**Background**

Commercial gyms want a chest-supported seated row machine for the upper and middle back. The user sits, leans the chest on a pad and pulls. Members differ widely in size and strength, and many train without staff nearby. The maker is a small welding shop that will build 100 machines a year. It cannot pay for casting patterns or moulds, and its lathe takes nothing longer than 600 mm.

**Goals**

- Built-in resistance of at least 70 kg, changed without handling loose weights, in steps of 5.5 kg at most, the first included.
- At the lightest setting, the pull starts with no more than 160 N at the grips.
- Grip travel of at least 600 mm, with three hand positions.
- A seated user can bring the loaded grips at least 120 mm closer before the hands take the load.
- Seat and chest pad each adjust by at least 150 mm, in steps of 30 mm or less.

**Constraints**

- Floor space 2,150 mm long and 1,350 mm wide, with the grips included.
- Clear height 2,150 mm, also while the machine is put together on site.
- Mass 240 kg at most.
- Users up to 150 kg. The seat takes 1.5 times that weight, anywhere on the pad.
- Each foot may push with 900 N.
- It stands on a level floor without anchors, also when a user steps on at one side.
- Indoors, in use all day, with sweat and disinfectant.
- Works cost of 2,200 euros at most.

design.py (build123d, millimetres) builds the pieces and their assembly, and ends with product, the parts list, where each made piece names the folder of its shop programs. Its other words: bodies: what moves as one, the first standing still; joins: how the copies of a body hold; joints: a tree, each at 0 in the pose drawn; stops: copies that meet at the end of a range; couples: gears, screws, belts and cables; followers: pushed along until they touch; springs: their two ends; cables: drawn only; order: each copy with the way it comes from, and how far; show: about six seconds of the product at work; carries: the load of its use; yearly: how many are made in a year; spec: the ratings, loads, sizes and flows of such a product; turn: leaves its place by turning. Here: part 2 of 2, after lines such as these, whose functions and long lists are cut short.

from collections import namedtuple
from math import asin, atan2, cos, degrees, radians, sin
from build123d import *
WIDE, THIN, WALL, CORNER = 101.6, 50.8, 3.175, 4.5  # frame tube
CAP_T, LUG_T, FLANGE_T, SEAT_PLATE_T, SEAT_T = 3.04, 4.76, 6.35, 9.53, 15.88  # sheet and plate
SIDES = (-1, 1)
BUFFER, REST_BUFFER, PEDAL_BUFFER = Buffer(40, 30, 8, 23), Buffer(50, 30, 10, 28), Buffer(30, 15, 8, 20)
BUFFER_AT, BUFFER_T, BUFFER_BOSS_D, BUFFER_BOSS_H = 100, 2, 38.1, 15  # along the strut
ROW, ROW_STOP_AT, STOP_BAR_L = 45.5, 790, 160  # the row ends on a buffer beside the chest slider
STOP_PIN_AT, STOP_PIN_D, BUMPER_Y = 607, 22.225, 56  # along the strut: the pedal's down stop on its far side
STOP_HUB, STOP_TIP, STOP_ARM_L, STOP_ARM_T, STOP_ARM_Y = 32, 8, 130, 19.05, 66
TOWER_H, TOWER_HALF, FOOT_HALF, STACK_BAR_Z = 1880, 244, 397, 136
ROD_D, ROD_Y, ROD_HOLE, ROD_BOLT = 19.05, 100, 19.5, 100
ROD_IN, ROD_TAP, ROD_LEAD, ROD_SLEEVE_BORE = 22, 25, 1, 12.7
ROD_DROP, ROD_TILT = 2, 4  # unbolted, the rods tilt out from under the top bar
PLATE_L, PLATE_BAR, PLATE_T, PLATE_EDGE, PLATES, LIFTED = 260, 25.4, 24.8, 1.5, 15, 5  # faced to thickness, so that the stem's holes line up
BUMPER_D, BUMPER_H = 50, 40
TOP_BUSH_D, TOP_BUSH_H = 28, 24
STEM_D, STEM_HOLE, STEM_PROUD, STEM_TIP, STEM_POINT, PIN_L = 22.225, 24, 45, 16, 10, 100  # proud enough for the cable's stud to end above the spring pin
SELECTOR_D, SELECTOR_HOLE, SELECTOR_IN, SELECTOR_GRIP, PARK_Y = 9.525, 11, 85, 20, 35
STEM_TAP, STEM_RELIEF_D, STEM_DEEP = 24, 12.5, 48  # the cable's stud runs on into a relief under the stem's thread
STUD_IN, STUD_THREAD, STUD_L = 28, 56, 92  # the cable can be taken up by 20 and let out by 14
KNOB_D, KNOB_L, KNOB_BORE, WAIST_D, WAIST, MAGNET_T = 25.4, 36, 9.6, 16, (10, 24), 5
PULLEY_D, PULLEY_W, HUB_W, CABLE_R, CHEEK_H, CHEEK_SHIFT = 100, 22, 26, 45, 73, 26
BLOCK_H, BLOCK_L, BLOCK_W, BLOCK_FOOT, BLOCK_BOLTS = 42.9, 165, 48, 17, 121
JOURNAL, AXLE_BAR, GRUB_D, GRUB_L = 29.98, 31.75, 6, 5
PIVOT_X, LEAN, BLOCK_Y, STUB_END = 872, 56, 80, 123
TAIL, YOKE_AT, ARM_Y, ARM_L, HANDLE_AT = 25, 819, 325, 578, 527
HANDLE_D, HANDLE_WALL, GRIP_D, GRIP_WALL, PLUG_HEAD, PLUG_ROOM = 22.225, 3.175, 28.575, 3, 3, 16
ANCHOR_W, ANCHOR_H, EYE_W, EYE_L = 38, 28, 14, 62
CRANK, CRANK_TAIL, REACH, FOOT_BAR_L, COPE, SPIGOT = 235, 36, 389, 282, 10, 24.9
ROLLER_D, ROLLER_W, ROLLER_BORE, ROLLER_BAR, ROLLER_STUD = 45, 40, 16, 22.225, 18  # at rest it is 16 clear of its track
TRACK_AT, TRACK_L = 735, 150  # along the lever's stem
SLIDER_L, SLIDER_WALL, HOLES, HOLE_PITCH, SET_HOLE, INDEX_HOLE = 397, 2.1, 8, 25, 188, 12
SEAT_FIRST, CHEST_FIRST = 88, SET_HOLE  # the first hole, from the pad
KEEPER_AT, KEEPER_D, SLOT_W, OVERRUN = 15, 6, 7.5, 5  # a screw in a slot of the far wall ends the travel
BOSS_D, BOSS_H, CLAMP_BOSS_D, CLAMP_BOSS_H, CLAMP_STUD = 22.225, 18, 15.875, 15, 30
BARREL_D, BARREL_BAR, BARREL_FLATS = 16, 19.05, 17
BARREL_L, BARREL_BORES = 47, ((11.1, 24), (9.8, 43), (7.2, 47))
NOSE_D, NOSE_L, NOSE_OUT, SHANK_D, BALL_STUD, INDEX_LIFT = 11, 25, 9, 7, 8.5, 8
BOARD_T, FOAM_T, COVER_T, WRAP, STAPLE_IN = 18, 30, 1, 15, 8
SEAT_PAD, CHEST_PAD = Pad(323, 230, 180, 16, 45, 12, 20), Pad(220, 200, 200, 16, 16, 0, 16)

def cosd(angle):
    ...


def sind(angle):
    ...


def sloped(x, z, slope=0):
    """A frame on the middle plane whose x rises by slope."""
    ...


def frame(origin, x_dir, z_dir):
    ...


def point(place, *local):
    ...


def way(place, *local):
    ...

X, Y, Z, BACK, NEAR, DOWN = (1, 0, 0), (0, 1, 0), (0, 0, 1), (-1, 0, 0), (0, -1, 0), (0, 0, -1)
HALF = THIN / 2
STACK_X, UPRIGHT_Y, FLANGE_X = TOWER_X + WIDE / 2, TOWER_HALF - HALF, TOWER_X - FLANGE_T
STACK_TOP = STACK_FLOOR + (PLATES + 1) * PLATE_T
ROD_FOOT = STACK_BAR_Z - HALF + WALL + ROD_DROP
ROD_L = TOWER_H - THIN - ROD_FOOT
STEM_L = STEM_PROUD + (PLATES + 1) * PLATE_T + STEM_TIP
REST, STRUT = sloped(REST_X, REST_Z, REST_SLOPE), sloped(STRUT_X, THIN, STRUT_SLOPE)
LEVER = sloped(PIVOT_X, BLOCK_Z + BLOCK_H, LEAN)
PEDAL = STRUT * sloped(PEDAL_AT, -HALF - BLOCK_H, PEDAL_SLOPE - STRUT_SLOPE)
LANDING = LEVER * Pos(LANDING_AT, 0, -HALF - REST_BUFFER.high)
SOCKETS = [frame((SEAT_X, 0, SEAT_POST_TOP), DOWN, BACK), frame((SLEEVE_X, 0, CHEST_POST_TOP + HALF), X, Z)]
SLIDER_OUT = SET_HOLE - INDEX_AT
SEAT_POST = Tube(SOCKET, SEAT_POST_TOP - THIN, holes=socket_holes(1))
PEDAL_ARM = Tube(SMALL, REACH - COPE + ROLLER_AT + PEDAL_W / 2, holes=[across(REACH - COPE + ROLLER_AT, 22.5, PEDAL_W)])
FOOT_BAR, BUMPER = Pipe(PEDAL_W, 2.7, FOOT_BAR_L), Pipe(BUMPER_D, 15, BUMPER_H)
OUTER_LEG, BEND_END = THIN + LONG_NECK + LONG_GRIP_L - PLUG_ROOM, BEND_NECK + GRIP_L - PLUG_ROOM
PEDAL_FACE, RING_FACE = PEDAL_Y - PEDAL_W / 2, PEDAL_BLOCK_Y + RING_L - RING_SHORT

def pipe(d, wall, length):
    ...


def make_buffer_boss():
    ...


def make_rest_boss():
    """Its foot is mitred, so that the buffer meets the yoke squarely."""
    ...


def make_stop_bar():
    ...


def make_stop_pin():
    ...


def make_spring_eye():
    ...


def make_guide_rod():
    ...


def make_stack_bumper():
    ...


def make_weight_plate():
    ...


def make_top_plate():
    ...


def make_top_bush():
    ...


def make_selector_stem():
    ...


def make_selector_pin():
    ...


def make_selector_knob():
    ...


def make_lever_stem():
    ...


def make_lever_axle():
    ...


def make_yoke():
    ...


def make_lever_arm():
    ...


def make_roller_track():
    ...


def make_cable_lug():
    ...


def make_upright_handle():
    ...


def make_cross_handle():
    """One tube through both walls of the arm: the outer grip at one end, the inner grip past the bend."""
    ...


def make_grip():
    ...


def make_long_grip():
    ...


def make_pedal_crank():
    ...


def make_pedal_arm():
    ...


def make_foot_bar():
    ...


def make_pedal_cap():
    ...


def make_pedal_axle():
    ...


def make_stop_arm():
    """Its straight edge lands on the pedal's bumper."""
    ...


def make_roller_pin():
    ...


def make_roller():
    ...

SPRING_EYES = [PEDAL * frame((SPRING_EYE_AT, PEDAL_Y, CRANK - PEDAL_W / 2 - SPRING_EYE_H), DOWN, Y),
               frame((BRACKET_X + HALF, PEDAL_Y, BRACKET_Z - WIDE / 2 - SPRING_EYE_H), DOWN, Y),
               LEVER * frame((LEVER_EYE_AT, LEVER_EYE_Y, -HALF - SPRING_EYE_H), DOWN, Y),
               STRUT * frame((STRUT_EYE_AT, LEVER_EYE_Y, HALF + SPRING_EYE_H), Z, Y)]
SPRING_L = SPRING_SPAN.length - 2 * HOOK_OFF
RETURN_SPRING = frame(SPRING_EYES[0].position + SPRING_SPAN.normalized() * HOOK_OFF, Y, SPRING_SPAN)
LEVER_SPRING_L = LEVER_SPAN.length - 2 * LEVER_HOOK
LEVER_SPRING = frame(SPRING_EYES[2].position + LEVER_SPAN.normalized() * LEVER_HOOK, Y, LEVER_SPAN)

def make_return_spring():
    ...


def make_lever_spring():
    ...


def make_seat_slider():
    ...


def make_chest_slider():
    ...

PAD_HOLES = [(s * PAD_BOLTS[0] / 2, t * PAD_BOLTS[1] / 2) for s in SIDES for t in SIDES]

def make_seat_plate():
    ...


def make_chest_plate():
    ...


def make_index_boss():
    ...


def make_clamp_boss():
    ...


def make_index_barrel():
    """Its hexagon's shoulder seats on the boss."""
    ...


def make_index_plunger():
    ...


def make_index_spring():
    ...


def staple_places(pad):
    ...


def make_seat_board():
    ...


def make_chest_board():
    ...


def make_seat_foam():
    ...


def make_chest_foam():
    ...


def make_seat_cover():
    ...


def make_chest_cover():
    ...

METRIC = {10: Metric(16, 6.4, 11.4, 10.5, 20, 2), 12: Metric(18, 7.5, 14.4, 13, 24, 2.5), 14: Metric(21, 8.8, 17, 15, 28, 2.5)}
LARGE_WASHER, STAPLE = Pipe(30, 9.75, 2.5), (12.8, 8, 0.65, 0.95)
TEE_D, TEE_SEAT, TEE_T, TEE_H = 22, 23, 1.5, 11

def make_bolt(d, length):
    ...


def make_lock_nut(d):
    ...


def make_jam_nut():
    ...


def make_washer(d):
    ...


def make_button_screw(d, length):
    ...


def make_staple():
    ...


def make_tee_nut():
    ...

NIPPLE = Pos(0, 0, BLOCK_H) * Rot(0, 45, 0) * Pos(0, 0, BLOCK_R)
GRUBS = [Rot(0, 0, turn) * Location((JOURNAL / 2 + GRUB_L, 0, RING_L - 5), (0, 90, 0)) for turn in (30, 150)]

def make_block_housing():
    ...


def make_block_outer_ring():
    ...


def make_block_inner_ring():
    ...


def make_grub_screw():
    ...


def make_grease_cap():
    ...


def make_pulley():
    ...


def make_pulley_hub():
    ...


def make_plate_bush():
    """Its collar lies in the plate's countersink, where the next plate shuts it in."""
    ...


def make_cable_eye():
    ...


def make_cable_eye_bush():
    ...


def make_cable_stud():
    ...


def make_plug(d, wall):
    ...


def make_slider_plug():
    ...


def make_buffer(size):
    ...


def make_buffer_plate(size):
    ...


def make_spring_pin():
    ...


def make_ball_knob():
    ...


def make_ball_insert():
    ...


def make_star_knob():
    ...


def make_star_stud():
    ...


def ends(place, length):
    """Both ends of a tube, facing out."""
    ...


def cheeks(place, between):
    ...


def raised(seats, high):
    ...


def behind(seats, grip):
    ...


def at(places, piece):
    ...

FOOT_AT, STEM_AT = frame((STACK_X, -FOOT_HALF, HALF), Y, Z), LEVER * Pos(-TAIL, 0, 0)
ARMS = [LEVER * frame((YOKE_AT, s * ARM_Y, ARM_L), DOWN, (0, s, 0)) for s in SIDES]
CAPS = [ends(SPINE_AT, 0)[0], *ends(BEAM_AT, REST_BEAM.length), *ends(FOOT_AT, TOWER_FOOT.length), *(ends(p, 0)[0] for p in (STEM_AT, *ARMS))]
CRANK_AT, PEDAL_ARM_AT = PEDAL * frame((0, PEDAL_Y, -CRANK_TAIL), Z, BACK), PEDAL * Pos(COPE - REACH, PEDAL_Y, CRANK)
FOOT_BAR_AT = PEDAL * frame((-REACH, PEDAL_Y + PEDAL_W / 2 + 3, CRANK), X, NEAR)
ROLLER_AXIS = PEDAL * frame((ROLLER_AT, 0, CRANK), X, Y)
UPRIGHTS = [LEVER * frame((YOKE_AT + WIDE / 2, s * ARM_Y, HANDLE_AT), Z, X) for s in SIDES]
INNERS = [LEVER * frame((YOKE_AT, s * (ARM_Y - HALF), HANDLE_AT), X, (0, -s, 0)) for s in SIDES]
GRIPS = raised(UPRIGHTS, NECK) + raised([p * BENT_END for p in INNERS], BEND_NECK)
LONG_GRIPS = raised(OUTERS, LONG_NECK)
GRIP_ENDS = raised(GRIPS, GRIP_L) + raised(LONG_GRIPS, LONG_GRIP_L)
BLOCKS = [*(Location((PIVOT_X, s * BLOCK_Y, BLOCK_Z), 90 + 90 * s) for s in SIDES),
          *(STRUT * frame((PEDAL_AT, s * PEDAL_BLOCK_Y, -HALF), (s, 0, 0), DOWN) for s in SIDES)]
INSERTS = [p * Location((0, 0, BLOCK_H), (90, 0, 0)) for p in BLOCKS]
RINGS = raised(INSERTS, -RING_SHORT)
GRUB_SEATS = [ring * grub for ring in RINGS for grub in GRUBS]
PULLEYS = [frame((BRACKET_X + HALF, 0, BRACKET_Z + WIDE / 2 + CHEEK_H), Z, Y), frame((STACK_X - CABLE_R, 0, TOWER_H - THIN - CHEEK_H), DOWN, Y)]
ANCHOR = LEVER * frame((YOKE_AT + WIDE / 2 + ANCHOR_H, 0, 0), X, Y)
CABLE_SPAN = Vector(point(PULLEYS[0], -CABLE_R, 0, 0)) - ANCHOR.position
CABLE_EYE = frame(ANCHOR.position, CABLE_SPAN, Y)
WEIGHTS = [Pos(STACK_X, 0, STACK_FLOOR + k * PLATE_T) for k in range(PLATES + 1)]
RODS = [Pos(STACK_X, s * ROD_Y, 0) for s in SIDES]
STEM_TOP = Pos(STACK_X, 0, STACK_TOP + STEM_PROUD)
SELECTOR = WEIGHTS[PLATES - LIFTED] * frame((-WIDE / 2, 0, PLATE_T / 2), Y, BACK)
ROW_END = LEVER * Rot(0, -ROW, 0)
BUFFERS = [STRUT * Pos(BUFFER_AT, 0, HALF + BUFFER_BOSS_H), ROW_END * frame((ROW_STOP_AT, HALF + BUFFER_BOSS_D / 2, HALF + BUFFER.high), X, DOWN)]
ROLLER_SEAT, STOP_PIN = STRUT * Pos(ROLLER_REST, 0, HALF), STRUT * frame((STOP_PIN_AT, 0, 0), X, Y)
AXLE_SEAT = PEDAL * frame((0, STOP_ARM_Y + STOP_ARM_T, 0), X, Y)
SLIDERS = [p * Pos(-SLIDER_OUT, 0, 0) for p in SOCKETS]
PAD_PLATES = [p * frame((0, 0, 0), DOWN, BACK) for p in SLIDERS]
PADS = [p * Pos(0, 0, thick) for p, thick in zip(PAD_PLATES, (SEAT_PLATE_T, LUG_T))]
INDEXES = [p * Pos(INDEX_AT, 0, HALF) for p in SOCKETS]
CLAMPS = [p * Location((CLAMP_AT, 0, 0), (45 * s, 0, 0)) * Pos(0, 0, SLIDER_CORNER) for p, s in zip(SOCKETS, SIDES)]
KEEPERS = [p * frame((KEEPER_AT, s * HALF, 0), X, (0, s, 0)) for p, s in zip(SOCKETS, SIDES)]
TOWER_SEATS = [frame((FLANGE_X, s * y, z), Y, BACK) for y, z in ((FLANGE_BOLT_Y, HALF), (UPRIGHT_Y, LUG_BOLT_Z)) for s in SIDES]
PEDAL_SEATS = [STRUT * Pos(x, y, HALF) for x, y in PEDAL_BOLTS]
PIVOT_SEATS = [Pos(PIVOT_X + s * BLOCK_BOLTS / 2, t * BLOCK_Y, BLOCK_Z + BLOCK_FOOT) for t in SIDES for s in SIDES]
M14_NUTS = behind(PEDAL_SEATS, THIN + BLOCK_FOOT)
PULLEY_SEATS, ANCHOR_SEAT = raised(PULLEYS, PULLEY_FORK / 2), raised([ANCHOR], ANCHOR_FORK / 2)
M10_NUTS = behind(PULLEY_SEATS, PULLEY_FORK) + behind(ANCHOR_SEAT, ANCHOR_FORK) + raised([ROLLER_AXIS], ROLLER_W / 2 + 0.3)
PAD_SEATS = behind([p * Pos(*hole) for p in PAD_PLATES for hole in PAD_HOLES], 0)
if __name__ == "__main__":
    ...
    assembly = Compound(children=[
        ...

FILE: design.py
        *at(PULLEYS, make_pulley()),  # Pulley
        *at(PULLEYS, make_pulley_hub()),  # Pulley hub
        *at(raised(RODS, ROD_FOOT), make_guide_rod()),  # Guide rod
        *at(raised(RODS, STACK_BAR_Z + HALF), make_stack_bumper()),  # Stack bumper
        *at(WEIGHTS[:-1], make_weight_plate()),  # Weight plate

        *at([p * Pos(0, s * ROD_Y, PLATE_T) for p in WEIGHTS[:-1] for s in SIDES], make_plate_bush()),  # Plate bush
        WEIGHTS[-1] * make_top_plate(),  # Top plate-1
        *at(behind(raised(RODS, STACK_TOP + TOP_BUSH_H), 0), make_top_bush()),  # Top bush
        STEM_TOP * Pos(0, 0, -STEM_L) * make_selector_stem(),  # Selector stem-1
        WEIGHTS[-1] * frame((-PIN_L / 2, 0, PLATE_T / 2), Y, X) * make_spring_pin(),  # Spring pin-1
        STEM_TOP * Pos(0, 0, -STUD_IN) * make_cable_stud(),  # Cable stud-1
        STEM_TOP * make_jam_nut(),  # Jam nut-1
        SELECTOR * Pos(0, 0, -SELECTOR_IN) * make_selector_pin(),  # Selector pin-1
        SELECTOR * pipe(20, 5, MAGNET_T),  # Magnet-1
        SELECTOR * Pos(0, 0, MAGNET_T) * make_selector_knob(),  # Selector knob-1
        STEM_AT * make_lever_stem(),  # Lever stem-1
        LEVER * frame((0, -BLOCK_Y - BLOCK_W / 2, 0), X, Y) * make_lever_axle(),  # Lever axle-1
        LEVER * frame((YOKE_AT, -ARM_Y, 0), Y, DOWN) * make_yoke(),  # Yoke-1
        *at(ARMS, make_lever_arm()),  # Lever arm
        LEVER * Pos(TRACK_AT, 0, -HALF - LUG_T) * make_roller_track(),  # Roller track-1
        *at(cheeks(ANCHOR, EYE_W), make_cable_lug()),  # Cable lug
        CABLE_EYE * make_cable_eye(),  # Cable eye-1
        CABLE_EYE * make_cable_eye_bush(),  # Cable eye bush-1
        *at(UPRIGHTS, make_upright_handle()),  # Upright handle
        *at(INNERS, make_cross_handle()),  # Cross handle
        *at(GRIPS, make_grip()),  # Grip
        *at(LONG_GRIPS, make_long_grip()),  # Long grip
        *at(GRIP_ENDS, make_plug(GRIP_D, GRIP_WALL)),  # Grip plug
        *at(BLOCKS, make_block_housing()),  # Block housing
        *at(INSERTS, make_block_outer_ring()),  # Block outer ring
        *at(RINGS, make_block_inner_ring()),  # Block inner ring
        *at(GRUB_SEATS, make_grub_screw()),  # Grub screw
        *at([p * NIPPLE * Pos(0, 0, 3) for p in BLOCKS[:2]], make_grease_cap()),  # Grease cap
        BUFFERS[0] * Pos(0, 0, -BUFFER_BOSS_H) * make_buffer_boss(),  # Buffer boss-1
        BUFFERS[1] * make_stop_bar(),  # Stop bar-1
        *at(BUFFERS, make_buffer(BUFFER)),  # Buffer
        *at(BUFFERS, make_buffer_plate(BUFFER)),  # Buffer plate

        LANDING * make_rest_boss(),  # Rest boss-1
        LANDING * make_buffer(REST_BUFFER),  # Rest buffer-1
        LANDING * make_buffer_plate(REST_BUFFER),  # Rest buffer plate-1
        ROLLER_SEAT * make_buffer(PEDAL_BUFFER),  # Pedal buffer-1
        ROLLER_SEAT * make_buffer_plate(PEDAL_BUFFER),  # Pedal buffer plate-1
        STOP_PIN * Pos(0, 0, -WIDE / 2) * make_stop_pin(),  # Stop pin-1
        STOP_PIN * Pos(0, 0, BUMPER_Y) * make_stack_bumper(),  # Pedal bumper-1
        behind([AXLE_SEAT], 0)[0] * make_stop_arm(),  # Stop arm-1
        AXLE_SEAT * pipe(*LARGE_WASHER),  # Large washer-1
        AXLE_SEAT * Pos(0, 0, LARGE_WASHER.length) * make_bolt(10, 20),  # Axle bolt-1
        CRANK_AT * make_pedal_crank(),  # Pedal crank-1
        PEDAL_ARM_AT * make_pedal_arm(),  # Pedal arm-1
        *at([ends(CRANK_AT, 0)[0], ends(PEDAL_ARM_AT, PEDAL_ARM.length)[1]], make_pedal_cap()),  # Pedal cap
        FOOT_BAR_AT * make_foot_bar(),  # Foot bar-1
        *at(behind([FOOT_BAR_AT], 0) + raised([FOOT_BAR_AT], FOOT_BAR_L), make_plug(FOOT_BAR.d, FOOT_BAR.wall)),  # Foot bar plug

        PEDAL * frame((0, PEDAL_FACE, 0), X, Y) * make_pedal_axle(),  # Pedal axle-1
        ROLLER_AXIS * Pos(0, 0, PEDAL_FACE) * make_roller_pin(),  # Roller pin-1
        ROLLER_AXIS * Pos(0, 0, -ROLLER_W / 2) * make_roller(),  # Roller-1
        *at(raised(SPRING_EYES, -LUG_T / 2), make_spring_eye()),  # Spring eye
        RETURN_SPRING * make_return_spring(),  # Return spring-1
        LEVER_SPRING * make_lever_spring(),  # Lever spring-1
        SLIDERS[0] * make_seat_slider(),  # Seat slider-1
        SLIDERS[1] * make_chest_slider(),  # Chest slider-1
        *at([ends(p, SLIDER_L)[1] for p in SLIDERS], make_slider_plug()),  # Slider plug
        PAD_PLATES[0] * make_seat_plate(),  # Seat plate-1
        PAD_PLATES[1] * make_chest_plate(),  # Chest plate-1
        PADS[0] * make_seat_board(),  # Seat board-1
        PADS[0] * make_seat_foam(),  # Seat foam-1
        PADS[0] * make_seat_cover(),  # Seat cover-1
        PADS[1] * make_chest_board(),  # Chest board-1
        PADS[1] * make_chest_foam(),  # Chest foam-1
        PADS[1] * make_chest_cover(),  # Chest cover-1
        *at([p * Pos(*hole, BOARD_T - TEE_T) for p in PADS for hole in PAD_HOLES], make_tee_nut()),  # Tee nut
        *at([p * q for p, pad in zip(PADS, (SEAT_PAD, CHEST_PAD)) for q in staple_places(pad)], make_staple()),  # Staple
        *at(KEEPERS, make_button_screw(KEEPER_D, 8)),  # Keeper screw
        *at(INDEXES, make_index_boss()),  # Index boss
        *at(INDEXES, make_index_barrel()),  # Index barrel
        *at(raised(INDEXES, -NOSE_OUT), make_index_plunger()),  # Index plunger
        *at(raised(INDEXES, NOSE_L - NOSE_OUT), make_index_spring()),  # Index spring
        *at(raised(INDEXES, BARREL_L), make_ball_knob()),  # Ball knob
        *at(raised(INDEXES, BARREL_L), make_ball_insert()),  # Ball insert
        *at(raised(CLAMPS, 1.5), make_clamp_boss()),  # Clamp boss
        *at(raised(CLAMPS, CLAMP_STUD), make_star_knob()),  # Star knob
        *at(CLAMPS, make_star_stud()),  # Star stud
        *at(TOWER_SEATS + PEDAL_SEATS + M14_NUTS + PIVOT_SEATS, make_washer(14)),  # Washer M14
        *at(raised(TOWER_SEATS, METRIC[14].thick), make_bolt(14, 40)),  # Tower bolt
        *at(raised(PEDAL_SEATS, METRIC[14].thick), make_bolt(14, 95)),  # Pedal bolt
        *at(raised(PIVOT_SEATS, METRIC[14].thick), make_bolt(14, 35)),  # Pivot bolt
        *at(raised(M14_NUTS, METRIC[14].thick), make_lock_nut(14)),  # Nut M14
        *at(raised(RODS, ROD_FOOT + ROD_L + ROD_BOLT - ROD_IN), make_bolt(12, ROD_BOLT)),  # Rod bolt
        *at(raised(RODS, TOWER_H), make_washer(12)),  # Washer M12
        *at(raised(RODS, TOWER_H + METRIC[12].thick), make_lock_nut(12)),  # Nut M12
        *at(M10_NUTS + PULLEY_SEATS + ANCHOR_SEAT, make_washer(10)),  # Washer M10
        *at(raised(PULLEY_SEATS, METRIC[10].thick), make_bolt(10, 55)),  # Pulley bolt
        *at(raised(ANCHOR_SEAT, METRIC[10].thick), make_bolt(10, 45)),  # Cable bolt
        *at(raised(M10_NUTS, METRIC[10].thick), make_lock_nut(10)),  # Nut M10
        *at(PAD_SEATS[:4], make_button_screw(8, 25)),  # Seat screw
        *at(PAD_SEATS[4:], make_button_screw(8, 20)),  # Chest screw
    ])


# Product
def one(*names):
    return [f"{name}-1" for name in names]


def some(name, first, last=None):
    return [f"{name}-{k}" for k in range(first, (last or first) + 1)]


def made(material, finish, *names, **more):
    return {name: {"folder": name.lower().replace(" ", "_"), "material": material, "finish": finish, **more} for name in names}


def bought(what, material, finish, *names, **more):
    return {name: {"bought": what, "material": material, "finish": finish, **more} for name in names}


def thread(male, d, pitch, start, end):
    return [{"male": male, "d": d, "pitch": pitch, "from": [0, 0, start], "to": [0, 0, end]}]


def buffer(name, size):
    what = f"rubber stop buffer {size.d} x {size.high}, one M{size.thread} x {size.stud} stud"
    return {**bought(what, "rubber NR", "black rubber", name),
            **bought(what, ZINC, ZINC, f"{name} plate", threads=thread(True, size.thread, {8: 1.25, 10: 1.5}[size.thread], 0, size.stud))}


def joint(name, kind, on, place, axis, **more):
    return {"name": name, "type": kind, "on": on, "moves": name, "at": tuple(place.position), "axis": axis, **more}


def put(copies, side, travel=60):
    return {"put": copies if isinstance(copies, list) else [copies], "from": side, "travel": travel}


def onto(copy, seat, travel=60):
    """A copy that comes along the z of its seat."""
    return put(copy, way(seat, 0, 0, 1), travel)


def group(name, first, *steps):
    return {"group": name, "steps": [{"put": [first]}, *steps]}


def bolting(seat, bolt, washers, nut, travel):
    return [onto(washers[0], seat), onto(bolt, seat, travel), *(put(copy, way(seat, 0, 0, -1), 50) for copy in (washers[1], nut))]


def bearing(k, side):
    """Slides a pillow block on its axle, where its two grub screws lock it."""
    return put([*(f"Block {part}-{k}" for part in ("housing", "outer ring", "inner ring")), *some("Grub screw", 2 * k - 1, 2 * k)], side, 120)


def pad_steps(k, name):
    """Welds a slider, upholsters its pad, slides both in, and fits index pin and clamp."""
    pad, index, first = PADS[k - 1], INDEXES[k - 1], 4 * k - 3
    return [
        group(f"{name} pad", f"{name} board-1", onto(some("Tee nut", first, first + 3), pad), onto(f"{name} foam-1", pad), onto(f"{name} cover-1", pad),
              put(STAPLES[name], way(pad, 0, 0, -1), 20)),
        group(f"{name} unit", f"{name} slider-1", onto(f"{name} plate-1", pad), put(f"Slider plug-{k}", way(pad, 0, 0, -1)), onto(f"@{name} pad", pad),
              put(some(f"{name} screw", 1, 4), way(pad, 0, 0, -1))),
        onto(f"@{name} unit", pad, 260), onto(f"Keeper screw-{k}", KEEPERS[k - 1]),
        group(f"{name} index pin", f"Index plunger-{k}", onto(f"Index spring-{k}", index, 80), onto(f"Index barrel-{k}", index, 80),
              onto([f"Ball knob-{k}", f"Ball insert-{k}"], index)),
        onto(f"@{name} index pin", index), onto([f"Star knob-{k}", f"Star stud-{k}"], CLAMPS[k - 1])]


STEEL, BLACK, PLASTIC, ZINC, BRIGHT = "mild steel S235", "#171b20 paint", "black plastic", "zinc steel", "stainless steel"
BLOCK = "black pillow block P206 with UC206 insert, bore 30"
PULLEY, EYE = "cable pulley 100 x 22 for 5 mm rope, ball bearing with bore 10", "swaged eye for 5 mm rope, with bush 10 x 14"
BALL = "ball knob with brass insert DIN 319 E25, M6, black"
STAR = "seven-lobe clamping knob 50, M10 x 30 stud"

CABLE_END = (ROW_END * LEVER.inverse() * ANCHOR).position
LIFT = (Vector(point(PULLEYS[0], -CABLE_R, 0, 0)) - CABLE_END).length - CABLE_SPAN.length
RISE = PULLEYS[1].position - PULLEYS[0].position
CLIMB = degrees(atan2(RISE.Z, RISE.X) + asin(2 * CABLE_R / RISE.length))  # the cable's slope between the pulleys
SEAT_DROP = SEAT_POST.length + SLIDER_OUT - SLIDER_L - PLUG_HEAD
SEAT_RISE, CHEST_OUT = (first + (HOLES - 1) * HOLE_PITCH + OVERRUN - SET_HOLE for first in (SEAT_FIRST, CHEST_FIRST))

# The pedal brings the grips 157 closer, and ends where the stop arm meets its bumper
STOP_WAY = (PEDAL.inverse() * STOP_PIN).position
PEDAL_STROKE = round(degrees(atan2(STOP_WAY.Z, STOP_WAY.X) - asin((STOP_HUB + BUMPER_D / 2) / STOP_WAY.length)), 1)


def wrap(pulley, side, *slopes):
    """The cable's points round a pulley that lies to its left (side 1) or right."""
    return [["frame", point(sloped(pulley.position.X, pulley.position.Z, s), 0, 0, -side * CABLE_R), (cosd(s), 0, sind(s))] for s in slopes]


def rowing(angle, seconds, **others):
    turn = degrees(LIFT / CABLE_R) * angle / ROW
    return {"move": {"lever": angle, "lower pulley": turn, "top pulley": turn, **others}, "seconds": seconds}


WELDS = {
    "Spine-1": [*one("Spine flange", "Seat post", "Chest post", "Footrest beam", "Strut", "End cap"), *some("Bearing stub", 1, 2)],
    "Seat post-1": one("Index boss", "Clamp boss"),
    "Chest sleeve-1": ["Chest post-1", "Index boss-2", "Clamp boss-2"],
    "Footrest arm-1": one("Chest post", "Footrest beam"),
    "Stop bar-1": one("Chest post"),
    "Footrest beam-1": some("Tread plate", 1, 2) + some("End cap", 2, 3),
    **{f"Bearing stub-{k}": [f"Stub cap-{k}", f"Bearing plate-{k}"] for k in (1, 2)},
    "Bracket bar-1": ["Strut-1", "Spring eye-2", *some("Bracket side", 1, 2), *some("Pulley cheek", 1, 2)],
    **{f"Bracket side-{k}": [f"Bracket lug-{k}"] for k in (1, 2)},
    "Strut-1": [*one("Buffer boss", "Rest boss", "Stop pin"), *some("Strut spacer", 1, 4), "Spring eye-4"],
    "Tower foot-1": some("End cap", 4, 5) + some("Tower insert", 1, 2),
    **{f"Upright-{k}": [*one("Tower foot", "Stack bar", "Top bar"), f"Tower insert-{2 + k}"] for k in (1, 2)},
    "Top bar-1": some("Top cheek", 1, 2) + some("Rod sleeve", 1, 2),
    "Lever stem-1": ["End cap-6", "Lever axle-1", "Yoke-1", "Roller track-1", "Spring eye-3"],
    "Yoke-1": some("Lever arm", 1, 2) + some("Cable lug", 1, 2),
    **{f"Lever arm-{k}": [f"End cap-{6 + k}", f"Upright handle-{k}", f"Cross handle-{k}"] for k in (1, 2)},
    "Pedal crank-1": one("Pedal axle", "Pedal arm", "Pedal cap"),
    "Pedal arm-1": [*one("Foot bar", "Roller pin", "Spring eye"), "Pedal cap-2"],
    **{f"{name} slider-1": [f"{name} plate-1"] for name in ("Seat", "Chest")},
}
HANDLES = some("Upright handle", 1, 2) + some("Cross handle", 1, 2)
ALL_GRIPS = some("Grip", 1, 4) + some("Long grip", 1, 2)
STACK = [*some("Weight plate", 1, PLATES), "Top plate-1"]
STAPLES = {"Seat": some("Staple", 1, SEAT_PAD.staples), "Chest": some("Staple", SEAT_PAD.staples + 1, SEAT_PAD.staples + CHEST_PAD.staples)}
STEM_WAY, ARM_WAY = way(LEVER, 1, 0, 0), way(LEVER, 0, 0, 1)

product = {
    "name": "Seated row machine",
    "yearly": 100,
    "pieces": {
        **made(STEEL, BLACK, "Spine", "Spine flange", "Seat post", "Chest post", "Chest sleeve", "Footrest arm", "Footrest beam",
               "Bearing stub", "Stub cap", "Bearing plate", "Strut", "Strut spacer", "Buffer boss", "Bracket bar", "Bracket side", "Bracket lug", "End cap", "Clamp boss",
               "Tower foot", "Upright", "Top bar", "Stack bar", "Tower insert", "Rod sleeve", "Pulley cheek", "Top cheek",
               "Weight plate", "Top plate", "Lever stem", "Yoke", "Roller track", "Cable lug", "Rest boss", "Stop bar",
               "Pedal crank", "Pedal arm", "Pedal cap", "Foot bar", "Spring eye"),
        **made(STEEL, BLACK, "Index boss", threads=thread(False, BARREL_D, 1.5, 0, BOSS_H)),
        **made("structural steel S355", BLACK, "Tread plate", "Lever arm", "Upright handle", "Cross handle", "Lever axle", "Pedal axle", "Roller pin",
               "Stop pin", "Stop arm"),
        **made("steel C45", "chrome", "Guide rod", threads=thread(False, 12, 1.75, ROD_L - ROD_TAP, ROD_L)),
        **made("steel C45", ZINC, "Selector pin", "Index plunger"),
        **made("steel C45", ZINC, "Selector stem", threads=thread(False, 12, 1.75, STEM_L - STEM_TAP, STEM_L)),
        **made("stainless steel 304", BRIGHT, "Seat slider", "Chest slider", "Seat plate", "Chest plate"),
        **made("stainless steel 303", BRIGHT, "Selector knob"),
        **made("stainless steel 303", BRIGHT, "Index barrel", threads=thread(True, BARREL_D, 1.5, 0, BOSS_H)),
        **made("phosphor bronze", "nickel", "Top bush"),
        **made("aluminium 6061-T6", "aluminium", "Grip", "Long grip"),
        **made("acetal (POM)", "dark grey plastic", "Roller"),
        **made("rubber NR", "black rubber", "Stack bumper", "Pedal bumper", folder="stack_bumper"),
        **made("spring steel", ZINC, "Return spring", "Lever spring", "Index spring"),
        **made("plywood", "birch", "Seat board", "Chest board"),
        **made("foam", "grey foam", "Seat foam", "Chest foam"),
        **made("fabric", "#2b2c2e leather", "Seat cover", "Chest cover"),  # vinyl-coated; the top panel and the band sewn to it are one piece
        **bought(BLOCK, "cast iron", "black paint", "Block housing", grams=990),
        **bought(BLOCK, "bearing steel 100Cr6 with rubber seals", "blackened steel", "Block outer ring", grams=170),
        **bought(BLOCK, "bearing steel 100Cr6", "bright steel", "Block inner ring", grams=140, threads=[
            {"male": False, "d": GRUB_D, "pitch": 1, "from": point(p, 0, 0, -GRUB_L), "to": point(p, 0, 0, -0.3)} for p in GRUBS]),
        **bought(BLOCK, "alloy steel", "blackened steel", "Grub screw", threads=thread(True, GRUB_D, 1, -GRUB_L, 0)),
        **bought("grease nipple cap", "TPE", "yellow plastic", "Grease cap"),
        **bought(PULLEY, "PA6-GF30", PLASTIC, "Pulley"),
        **bought(PULLEY, "bearing steel 100Cr6", "bright steel", "Pulley hub"),
        **bought(EYE, "stainless steel 316", BRIGHT, "Cable eye", "Cable eye bush"),
        **bought("swaged stud M12 for 5 mm rope", "stainless steel 316", BRIGHT, "Cable stud", threads=thread(True, 12, 1.75, 0, STUD_THREAD)),
        **bought("weight plate bush with collar, 19.5 x 25 x 22, for 3/4 inch rod", "PA6", PLASTIC, "Plate bush"),
        **bought("slotted spring pin ISO 8752 8 x 100", "spring steel", "blackened steel", "Spring pin"),
        **bought("ring magnet 20 x 10 x 5, magnetised along, neodymium", "neodymium", "nickel", "Magnet"),
        **bought("ribbed plug for tube dia. 28.6 x 3", "TPE", PLASTIC, "Grip plug"),
        **bought("ribbed plug for tube dia. 38.1 x 2.7", "TPE", PLASTIC, "Foot bar plug"),
        **bought("ribbed plug for tube 44.5 x 44.5 x 2.1", "TPE", PLASTIC, "Slider plug"),
        **buffer("Buffer", BUFFER), **buffer("Rest buffer", REST_BUFFER), **buffer("Pedal buffer", PEDAL_BUFFER),
        **bought("staple 80/8, crown 12.8 x leg 8, upholstery", ZINC, ZINC, "Staple"),
        **bought("large or penny washer ISO7093 M10, 30 x 2.5, zinc steel", "mild steel", ZINC, "Large washer"),
        **bought("tee nut M8 x 11, four prongs, steel", "mild steel", ZINC, "Tee nut", threads=thread(False, 8, 1.25, TEE_T - TEE_H, TEE_T)),
        **bought(BALL, "phenolic plastic", "polished black plastic", "Ball knob"),
        **bought(BALL, "brass", "brass", "Ball insert", threads=thread(False, 6, 1, 0, 9)),
        **bought(STAR, "PA6-GF30", PLASTIC, "Star knob"),
        **bought(STAR, ZINC, ZINC, "Star stud", threads=thread(True, 10, 1.5, 0, CLAMP_STUD)),
        **{f"{name} bolt": {"bought": f"ISO4017 {size}", "finish": ZINC} for name, size in dict(
            Tower="M14x40", Pedal="M14x95", Pivot="M14x35", Pulley="M10x55", Cable="M10x45", Rod=f"M12x{ROD_BOLT}", Axle="M10x20").items()},
        **{f"Washer M{d}": {"bought": f"ISO7089 M{d}", "finish": ZINC} for d in METRIC},
        **{f"Nut M{d}": {"bought": f"ISO10511 M{d}", "finish": ZINC} for d in METRIC},
        **{f"{name} screw": {"bought": f"ISO7380 {size}", "finish": ZINC} for name, size in dict(Seat="M8x25", Chest="M8x20", Keeper="M6x8").items()},
        "Jam nut": {"bought": "ISO4035 M12", "finish": ZINC},
    },

    "bodies": {
        "frame": ["Spine-1"],
        "lever": [*one("Lever stem", "Lever axle", "Yoke", "Roller track", "Cable eye bush", "Cable bolt"), "Spring eye-3", *some("End cap", 6, 8), *some("Lever arm", 1, 2),
                  *some("Cable lug", 1, 2), *HANDLES, *ALL_GRIPS, *some("Grip plug", 1, 6), *some("Block inner ring", 1, 2),
                  *some("Grub screw", 1, 4), "Washer M10-3", "Washer M10-7", "Nut M10-3"],
        "cable eye": ["Cable eye-1"],
        "lower pulley": ["Pulley-1"],
        "top pulley": ["Pulley-2"],
        # The selector pin carries the plate that it is in, and those above; any plate can be chosen
        "stack": [*one("Selector stem", "Spring pin", "Cable stud", "Jam nut"), *some("Top bush", 1, 2),
                  *STACK[PLATES - LIFTED:], *some("Plate bush", 2 * (PLATES - LIFTED) + 1, 2 * PLATES)],
        "selector": one("Selector pin", "Selector knob", "Magnet"),
        "pedal": [*one("Pedal crank", "Pedal arm", "Foot bar", "Pedal axle", "Roller pin", "Spring eye", "Stop arm", "Large washer", "Axle bolt"),
                  *some("Pedal cap", 1, 2), *some("Foot bar plug", 1, 2), *some("Block inner ring", 3, 4), *some("Grub screw", 5, 8), "Washer M10-4", "Nut M10-4"],
        "roller": ["Roller-1"],
        **{body: copies for k, name in ((1, "Seat"), (2, "Chest")) for body, copies in {
            name.lower(): [*(f"{name} {part}-1" for part in ("slider", "plate", "board", "foam", "cover")), f"Slider plug-{k}",
                           *some("Tee nut", 4 * k - 3, 4 * k), *some(f"{name} screw", 1, 4), *STAPLES[name]],
            f"{name.lower()} pin": [f"Index plunger-{k}", f"Ball knob-{k}", f"Ball insert-{k}"],
            f"{name.lower()} clamp": [f"Star knob-{k}", f"Star stud-{k}"]}.items()},
    },
    "joins": [  # bolts in tapped holes, pad screws, studs and ball knobs also have thread locker
        *([a, b, "weld"] for a, others in WELDS.items() for b in others),  # MIG; the stainless sliders TIG
        *([grip, handle, "glue"] for grip, handle in zip(ALL_GRIPS, HANDLES + HANDLES[2:])),
        *([plug, grip, "press"] for plug, grip in zip(some("Grip plug", 1, 6), ALL_GRIPS)),
        *([f"Plate bush-{k}", STACK[(k - 1) // 2], "press"] for k in range(1, 2 * PLATES + 1)),
        *([STACK[k], STACK[k - 1], "rests"] for k in range(1, PLATES + 1) if k != PLATES - LIFTED),  # at that plate the stack parts
        *([f"Tee nut-{k}", "Seat board-1" if k < 5 else "Chest board-1", "press"] for k in range(1, 9)),  # held by their prongs
        *(join for k, name in ((1, "Seat"), (2, "Chest")) for join in (
            [f"{name} foam-1", f"{name} board-1", "glue"],
            [f"Slider plug-{k}", f"{name} slider-1", "press"], [f"Foot bar plug-{k}", "Foot bar-1", "press"],
            [f"Grease cap-{k}", f"Block housing-{k}", "press"], [f"Top bush-{k}", "Top plate-1", "press"],
            [f"Ball knob-{k}", f"Ball insert-{k}", "glue"],  # the insert comes moulded into the ball
            ["Weight plate-1", f"Stack bumper-{k}", "rests"])),
        ["Spring pin-1", "Top plate-1", "press"], ["Spring pin-1", "Selector stem-1", "press"], ["Pedal bumper-1", "Stop pin-1", "press"],
        ["Selector pin-1", "Selector knob-1", "glue"], ["Magnet-1", "Selector knob-1", "glue"],
    ],

    "joints": [
        joint("lever", "hinge", "frame", LEVER, NEAR, range=[0, ROW]),
        joint("cable eye", "hinge", "lever", ANCHOR, Y, range=[0, 56]),
        joint("lower pulley", "hinge", "frame", PULLEYS[0], Y),
        joint("top pulley", "hinge", "frame", PULLEYS[1], NEAR),
        joint("stack", "slide", "frame", STEM_TOP, Z, range=[0, LIFT]),
        joint("selector", "slide", "stack", SELECTOR, BACK, range=[0, SELECTOR_IN + 5], comes_out=True),
        joint("pedal", "hinge", "frame", PEDAL, NEAR, range=[0, PEDAL_STROKE]),
        joint("roller", "hinge", "pedal", ROLLER_AXIS, Y),
        *(j for k, name, travel in ((1, "seat", [-SEAT_DROP, SEAT_RISE]), (2, "chest", [-OVERRUN, CHEST_OUT])) for j in (
            joint(f"{name} pin", "slide", "frame", INDEXES[k - 1], way(INDEXES[k - 1], 0, 0, 1), range=[0, INDEX_LIFT]),
            joint(f"{name} clamp", "screw", "frame", CLAMPS[k - 1], way(CLAMPS[k - 1], 0, 0, 1), pitch=1.5, range=[0, 4320], comes_out=True),
            joint(name, "slide", "frame", SOCKETS[k - 1], way(SOCKETS[k - 1], -1, 0, 0), range=travel,
                  after={f"{name} pin": INDEX_LIFT, f"{name} clamp": 360}, holds_by=[f"Index plunger-{k}", f"{name.title()} slider-1"]))),
    ],
    "stops": [
        {"joint": "lever", "at": 0, "between": ["Yoke-1", "Rest buffer-1"]},
        {"joint": "lever", "at": ROW, "between": ["Yoke-1", "Buffer-2"]},
        {"joint": "pedal", "at": 0, "between": ["Roller-1", "Pedal buffer-1"]},
        {"joint": "pedal", "at": PEDAL_STROKE, "between": ["Stop arm-1", "Pedal bumper-1"]},
        {"joint": "seat", "at": SEAT_RISE, "between": ["Seat slider-1", "Keeper screw-1"]},
        *({"joint": "chest", "at": end, "between": ["Chest slider-1", "Keeper screw-2"]} for end in (-OVERRUN, CHEST_OUT)),
    ],
    "couples": [  # mean ratios, which vary with the lever's angle; the cable also turns both pulleys
        {"follows": "stack", "drive": "lever", "ratio": LIFT / ROW, "cable": True},
        {"follows": "cable eye", "drive": "lever", "ratio": 1.14, "cable": True},
    ],
    "followers": [{"joint": "lever", "between": ["Roller track-1", "Roller-1"], "toward": -1}],
    "springs": [
        {"copy": "Return spring-1", "from": ["pedal", point(RETURN_SPRING, 0, 0, 0)], "to": ["frame", point(RETURN_SPRING, 0, 0, SPRING_L)]},
        {"copy": "Lever spring-1", "from": ["lever", point(LEVER_SPRING, 0, 0, 0)], "to": ["frame", point(LEVER_SPRING, 0, 0, LEVER_SPRING_L)]},
        *({"copy": f"Index spring-{k}", "from": [f"{name} pin", point(INDEXES[k - 1], 0, 0, NOSE_L - NOSE_OUT)],
           "to": ["frame", point(INDEXES[k - 1], 0, 0, BARREL_BORES[1][1])]} for k, name in ((1, "seat"), (2, "chest"))),
    ],
    "cables": [
        {"d": 5, "finish": "black plastic", "through": [  # coated 7 x 19 steel rope
            ["lever", point(ANCHOR, 0, 0, 0), way(CABLE_EYE, 1, 0, 0)], ["cable eye", point(CABLE_EYE, 6, 0, 0), way(CABLE_EYE, 1, 0, 0)], *wrap(PULLEYS[0], 1, -3, 40, CLIMB),
            *wrap(PULLEYS[1], -1, CLIMB, 40, 0, -45, -90), ["stack", point(STEM_TOP, 0, 0, STUD_L - STUD_IN), DOWN]]},
        {"d": 8, "finish": "black rubber", "through": [  # the selector pin's coiled tether
            ["stack", point(STEM_TOP, -6, 0, 10), BACK], ["stack", point(STEM_TOP, -WIDE / 2 - 10, 0, -STEM_PROUD - 6), (-0.2, 0, -1)],
            ["selector", point(SELECTOR, 0, 0, MAGNET_T + KNOB_L - 6), (-0.3, 0, -1)]]},
    ],
    "order": [
        group("tower", "Tower foot-1", onto("End cap-4", CAPS[3]), onto("End cap-5", CAPS[4]), put(some("Upright", 1, 2), Z),
              put("Stack bar-1", X, 120), put("Top bar-1", Z), put(some("Rod sleeve", 1, 2), Z), put("Top cheek-1", NEAR), put("Top cheek-2", Y),
              put(some("Tower insert", 1, 4), X, 120)),
        group("base", "Spine-1", put("End cap-1", BACK), put("Spine flange-1", X), put(one("Seat post", "Chest post", "Strut"), Z),
              put("Chest sleeve-1", Z), *(onto(f"Index boss-{k}", INDEXES[k - 1]) for k in (1, 2)), *(onto(f"Clamp boss-{k}", CLAMPS[k - 1]) for k in (1, 2)),
              *(put(f"{part}-{k}", side) for k, side in ((1, NEAR), (2, Y)) for part in ("Bearing stub", "Stub cap", "Bearing plate")),
              put("Footrest beam-1", Z), put("Footrest arm-1", Z, 150), onto("End cap-2", CAPS[1]), onto("End cap-3", CAPS[2]), onto(some("Tread plate", 1, 2), REST),
              put("Bracket bar-1", X), put(some("Bracket side", 1, 2), X), put(some("Bracket lug", 1, 2), X),
              put(some("Pulley cheek", 1, 2), Z), put("Spring eye-2", DOWN), onto([*one("Buffer boss", "Rest boss"), *some("Strut spacer", 1, 4), "Spring eye-4"], STRUT),
              put(one("Stop pin", "Stop bar"), Y, 160)),
        *(group(f"arm {k}", f"Lever arm-{k}", put(f"End cap-{6 + k}", ARM_WAY), onto(f"Cross handle-{k}", INNERS[k - 1], OUTER_LEG + 10),
                put(f"Upright handle-{k}", STEM_WAY)) for k in (1, 2)),
        group("lever", "Lever stem-1", put("Lever axle-1", Y, 180), onto("End cap-6", CAPS[5]), put("Yoke-1", STEM_WAY),
              put(["Roller track-1", "Spring eye-3"], way(LEVER, 0, 0, -1)),
              put("@arm 1", ARM_WAY), put("@arm 2", ARM_WAY), put(some("Cable lug", 1, 2), STEM_WAY)),
        group("pedal", "Pedal crank-1", put("Pedal axle-1", Y), put("Pedal cap-1", way(PEDAL, 0, 0, -1)), onto("Pedal arm-1", PEDAL),
              put("Roller pin-1", Y), put("Pedal cap-2", way(PEDAL, 1, 0, 0)), put("Foot bar-1", way(PEDAL, -1, 0, 0)), put("Spring eye-1", NEAR)),
        put("@tower", Z),
        *(group(f"weight {k}", STACK[k - 1], put(some("Plate bush", 2 * k - 1, 2 * k), Z, 30)) for k in range(1, PLATES + 1)),
        group("top weight", "Top plate-1", put(some("Top bush", 1, 2), Z), put("Selector stem-1", DOWN, 80), put("Spring pin-1", BACK, 110)),
        # The rods stand tilted in the stack bar while the plates go on, and are then swung in under the top bar
        {"group": "weights", "steps": [{"put": some("Guide rod", 1, 2)}, put(some("Stack bumper", 1, 2), DOWN, 100),
                                       *(put(f"@weight {k}", Z, ROD_L) for k in range(1, PLATES + 1)), put("@top weight", Z, ROD_L)]},
        {"put": ["@weights"], "turn": {"at": [STACK_X, 0, STACK_BAR_Z + HALF - WALL / 2], "axis": Y, "angle": ROD_TILT},
         "path": [[60 * sind(ROD_TILT), 0, 60 * cosd(ROD_TILT)], [150, 0, 0]]},
        put(some("Washer M12", 1, 2), Z),
        *(step for k in (1, 2) for step in (group(f"rod bolt {k}", f"Rod bolt-{k}", put(f"Nut M12-{k}", DOWN, 100)), put(f"@rod bolt {k}", Z, 100))),
        put("@base", BACK),
        put(some("Washer M14", 1, 4), BACK), put(some("Tower bolt", 1, 4), BACK),
        *(onto([f"Buffer-{k}", f"Buffer plate-{k}"], seat) for k, seat in enumerate(BUFFERS, 1)),
        onto(one("Rest buffer", "Rest buffer plate"), LANDING), onto(one("Pedal buffer", "Pedal buffer plate"), ROLLER_SEAT), put("Pedal bumper-1", Y),
        {"group": "pedal unit", "steps": [
            {"put": ["@pedal"]}, put("Roller-1", Y, 80), put("Washer M10-4", Y), put("Nut M10-4", Y),
            put("Foot bar plug-1", Y), put("Foot bar plug-2", NEAR), bearing(3, Y), bearing(4, Y)]},
        put("@pedal unit", NEAR, 180),
        *(step for k, seat in enumerate(PEDAL_SEATS, 1)
          for step in bolting(seat, f"Pedal bolt-{k}", [f"Washer M14-{4 + k}", f"Washer M14-{8 + k}"], f"Nut M14-{k}", 150)),
        put("Stop arm-1", Y), put("Large washer-1", Y), put("Axle bolt-1", Y), put("Return spring-1", NEAR),
        {"group": "lever unit", "steps": [
            {"put": ["@lever"]}, *(onto(grip, seat, 200) for grip, seat in zip(ALL_GRIPS, GRIP_ENDS)),
            *(onto(f"Grip plug-{k}", seat) for k, seat in enumerate(GRIP_ENDS, 1)), bearing(1, NEAR), bearing(2, Y),
            *(onto(f"Grease cap-{k}", BLOCKS[k - 1] * NIPPLE) for k in (1, 2))]},
        put("@lever unit", (0.4, 0, 1), 200),
        *({"put": copies, "path": [[0, 0, lift], [0, side, 0]]} for k, side in ((1, -80), (3, 80))
          for copies, lift in ((some("Washer M14", 12 + k, 13 + k), 2), (some("Pivot bolt", k, k + 1), 36))),
        put("Lever spring-1", Y),
        put("Jam nut-1", Z), put("Cable stud-1", Z),  # eye and stud come swaged on the cable: the stud is turned while the eye hangs free
        put(["Pulley-1", "Pulley hub-1"], Z, 100), put(["Pulley-2", "Pulley hub-2"], BACK, 100), put(one("Cable eye", "Cable eye bush"), Z),
        *(step for k, seat, bolt in zip((1, 2, 3), PULLEY_SEATS + ANCHOR_SEAT, ("Pulley bolt-1", "Pulley bolt-2", "Cable bolt-1"))
          for step in bolting(seat, bolt, [f"Washer M10-{4 + k}", f"Washer M10-{k}"], f"Nut M10-{k}", 58)),
        group("selector", "Selector knob-1", put("Selector pin-1", X), put("Magnet-1", X, 120)), put("@selector", BACK, 100),
        *pad_steps(1, "Seat"), *pad_steps(2, "Chest"),
    ],
    "show": [
        rowing(9, 1, pedal=28, roller=160), rowing(32, 1.2), rowing(32, 0.4, pedal=0),
        rowing(8, 1.1), rowing(32, 1.1), rowing(0, 1.4),
    ],
    "carries": [{"on": ["Seat cover-1"], "newtons": 2450}, {"on": some("Tread plate", 1, 2), "newtons": 1000}],
    "spec": {
        "size": [1920, 1200, 1915], "grams": 217000,
        "work": [{"drive": "lever", "by": "arm", "out": "stack", "travel": 450, "newtons": 490}],  # both arms, with the other ten plates on
        "loads": [{"joint": "lever", "newtons": 800}, {"joint": "pedal", "newtons": 1000}, {"on": "Chest cover-1", "newtons": 800, "way": X}],
    },
}
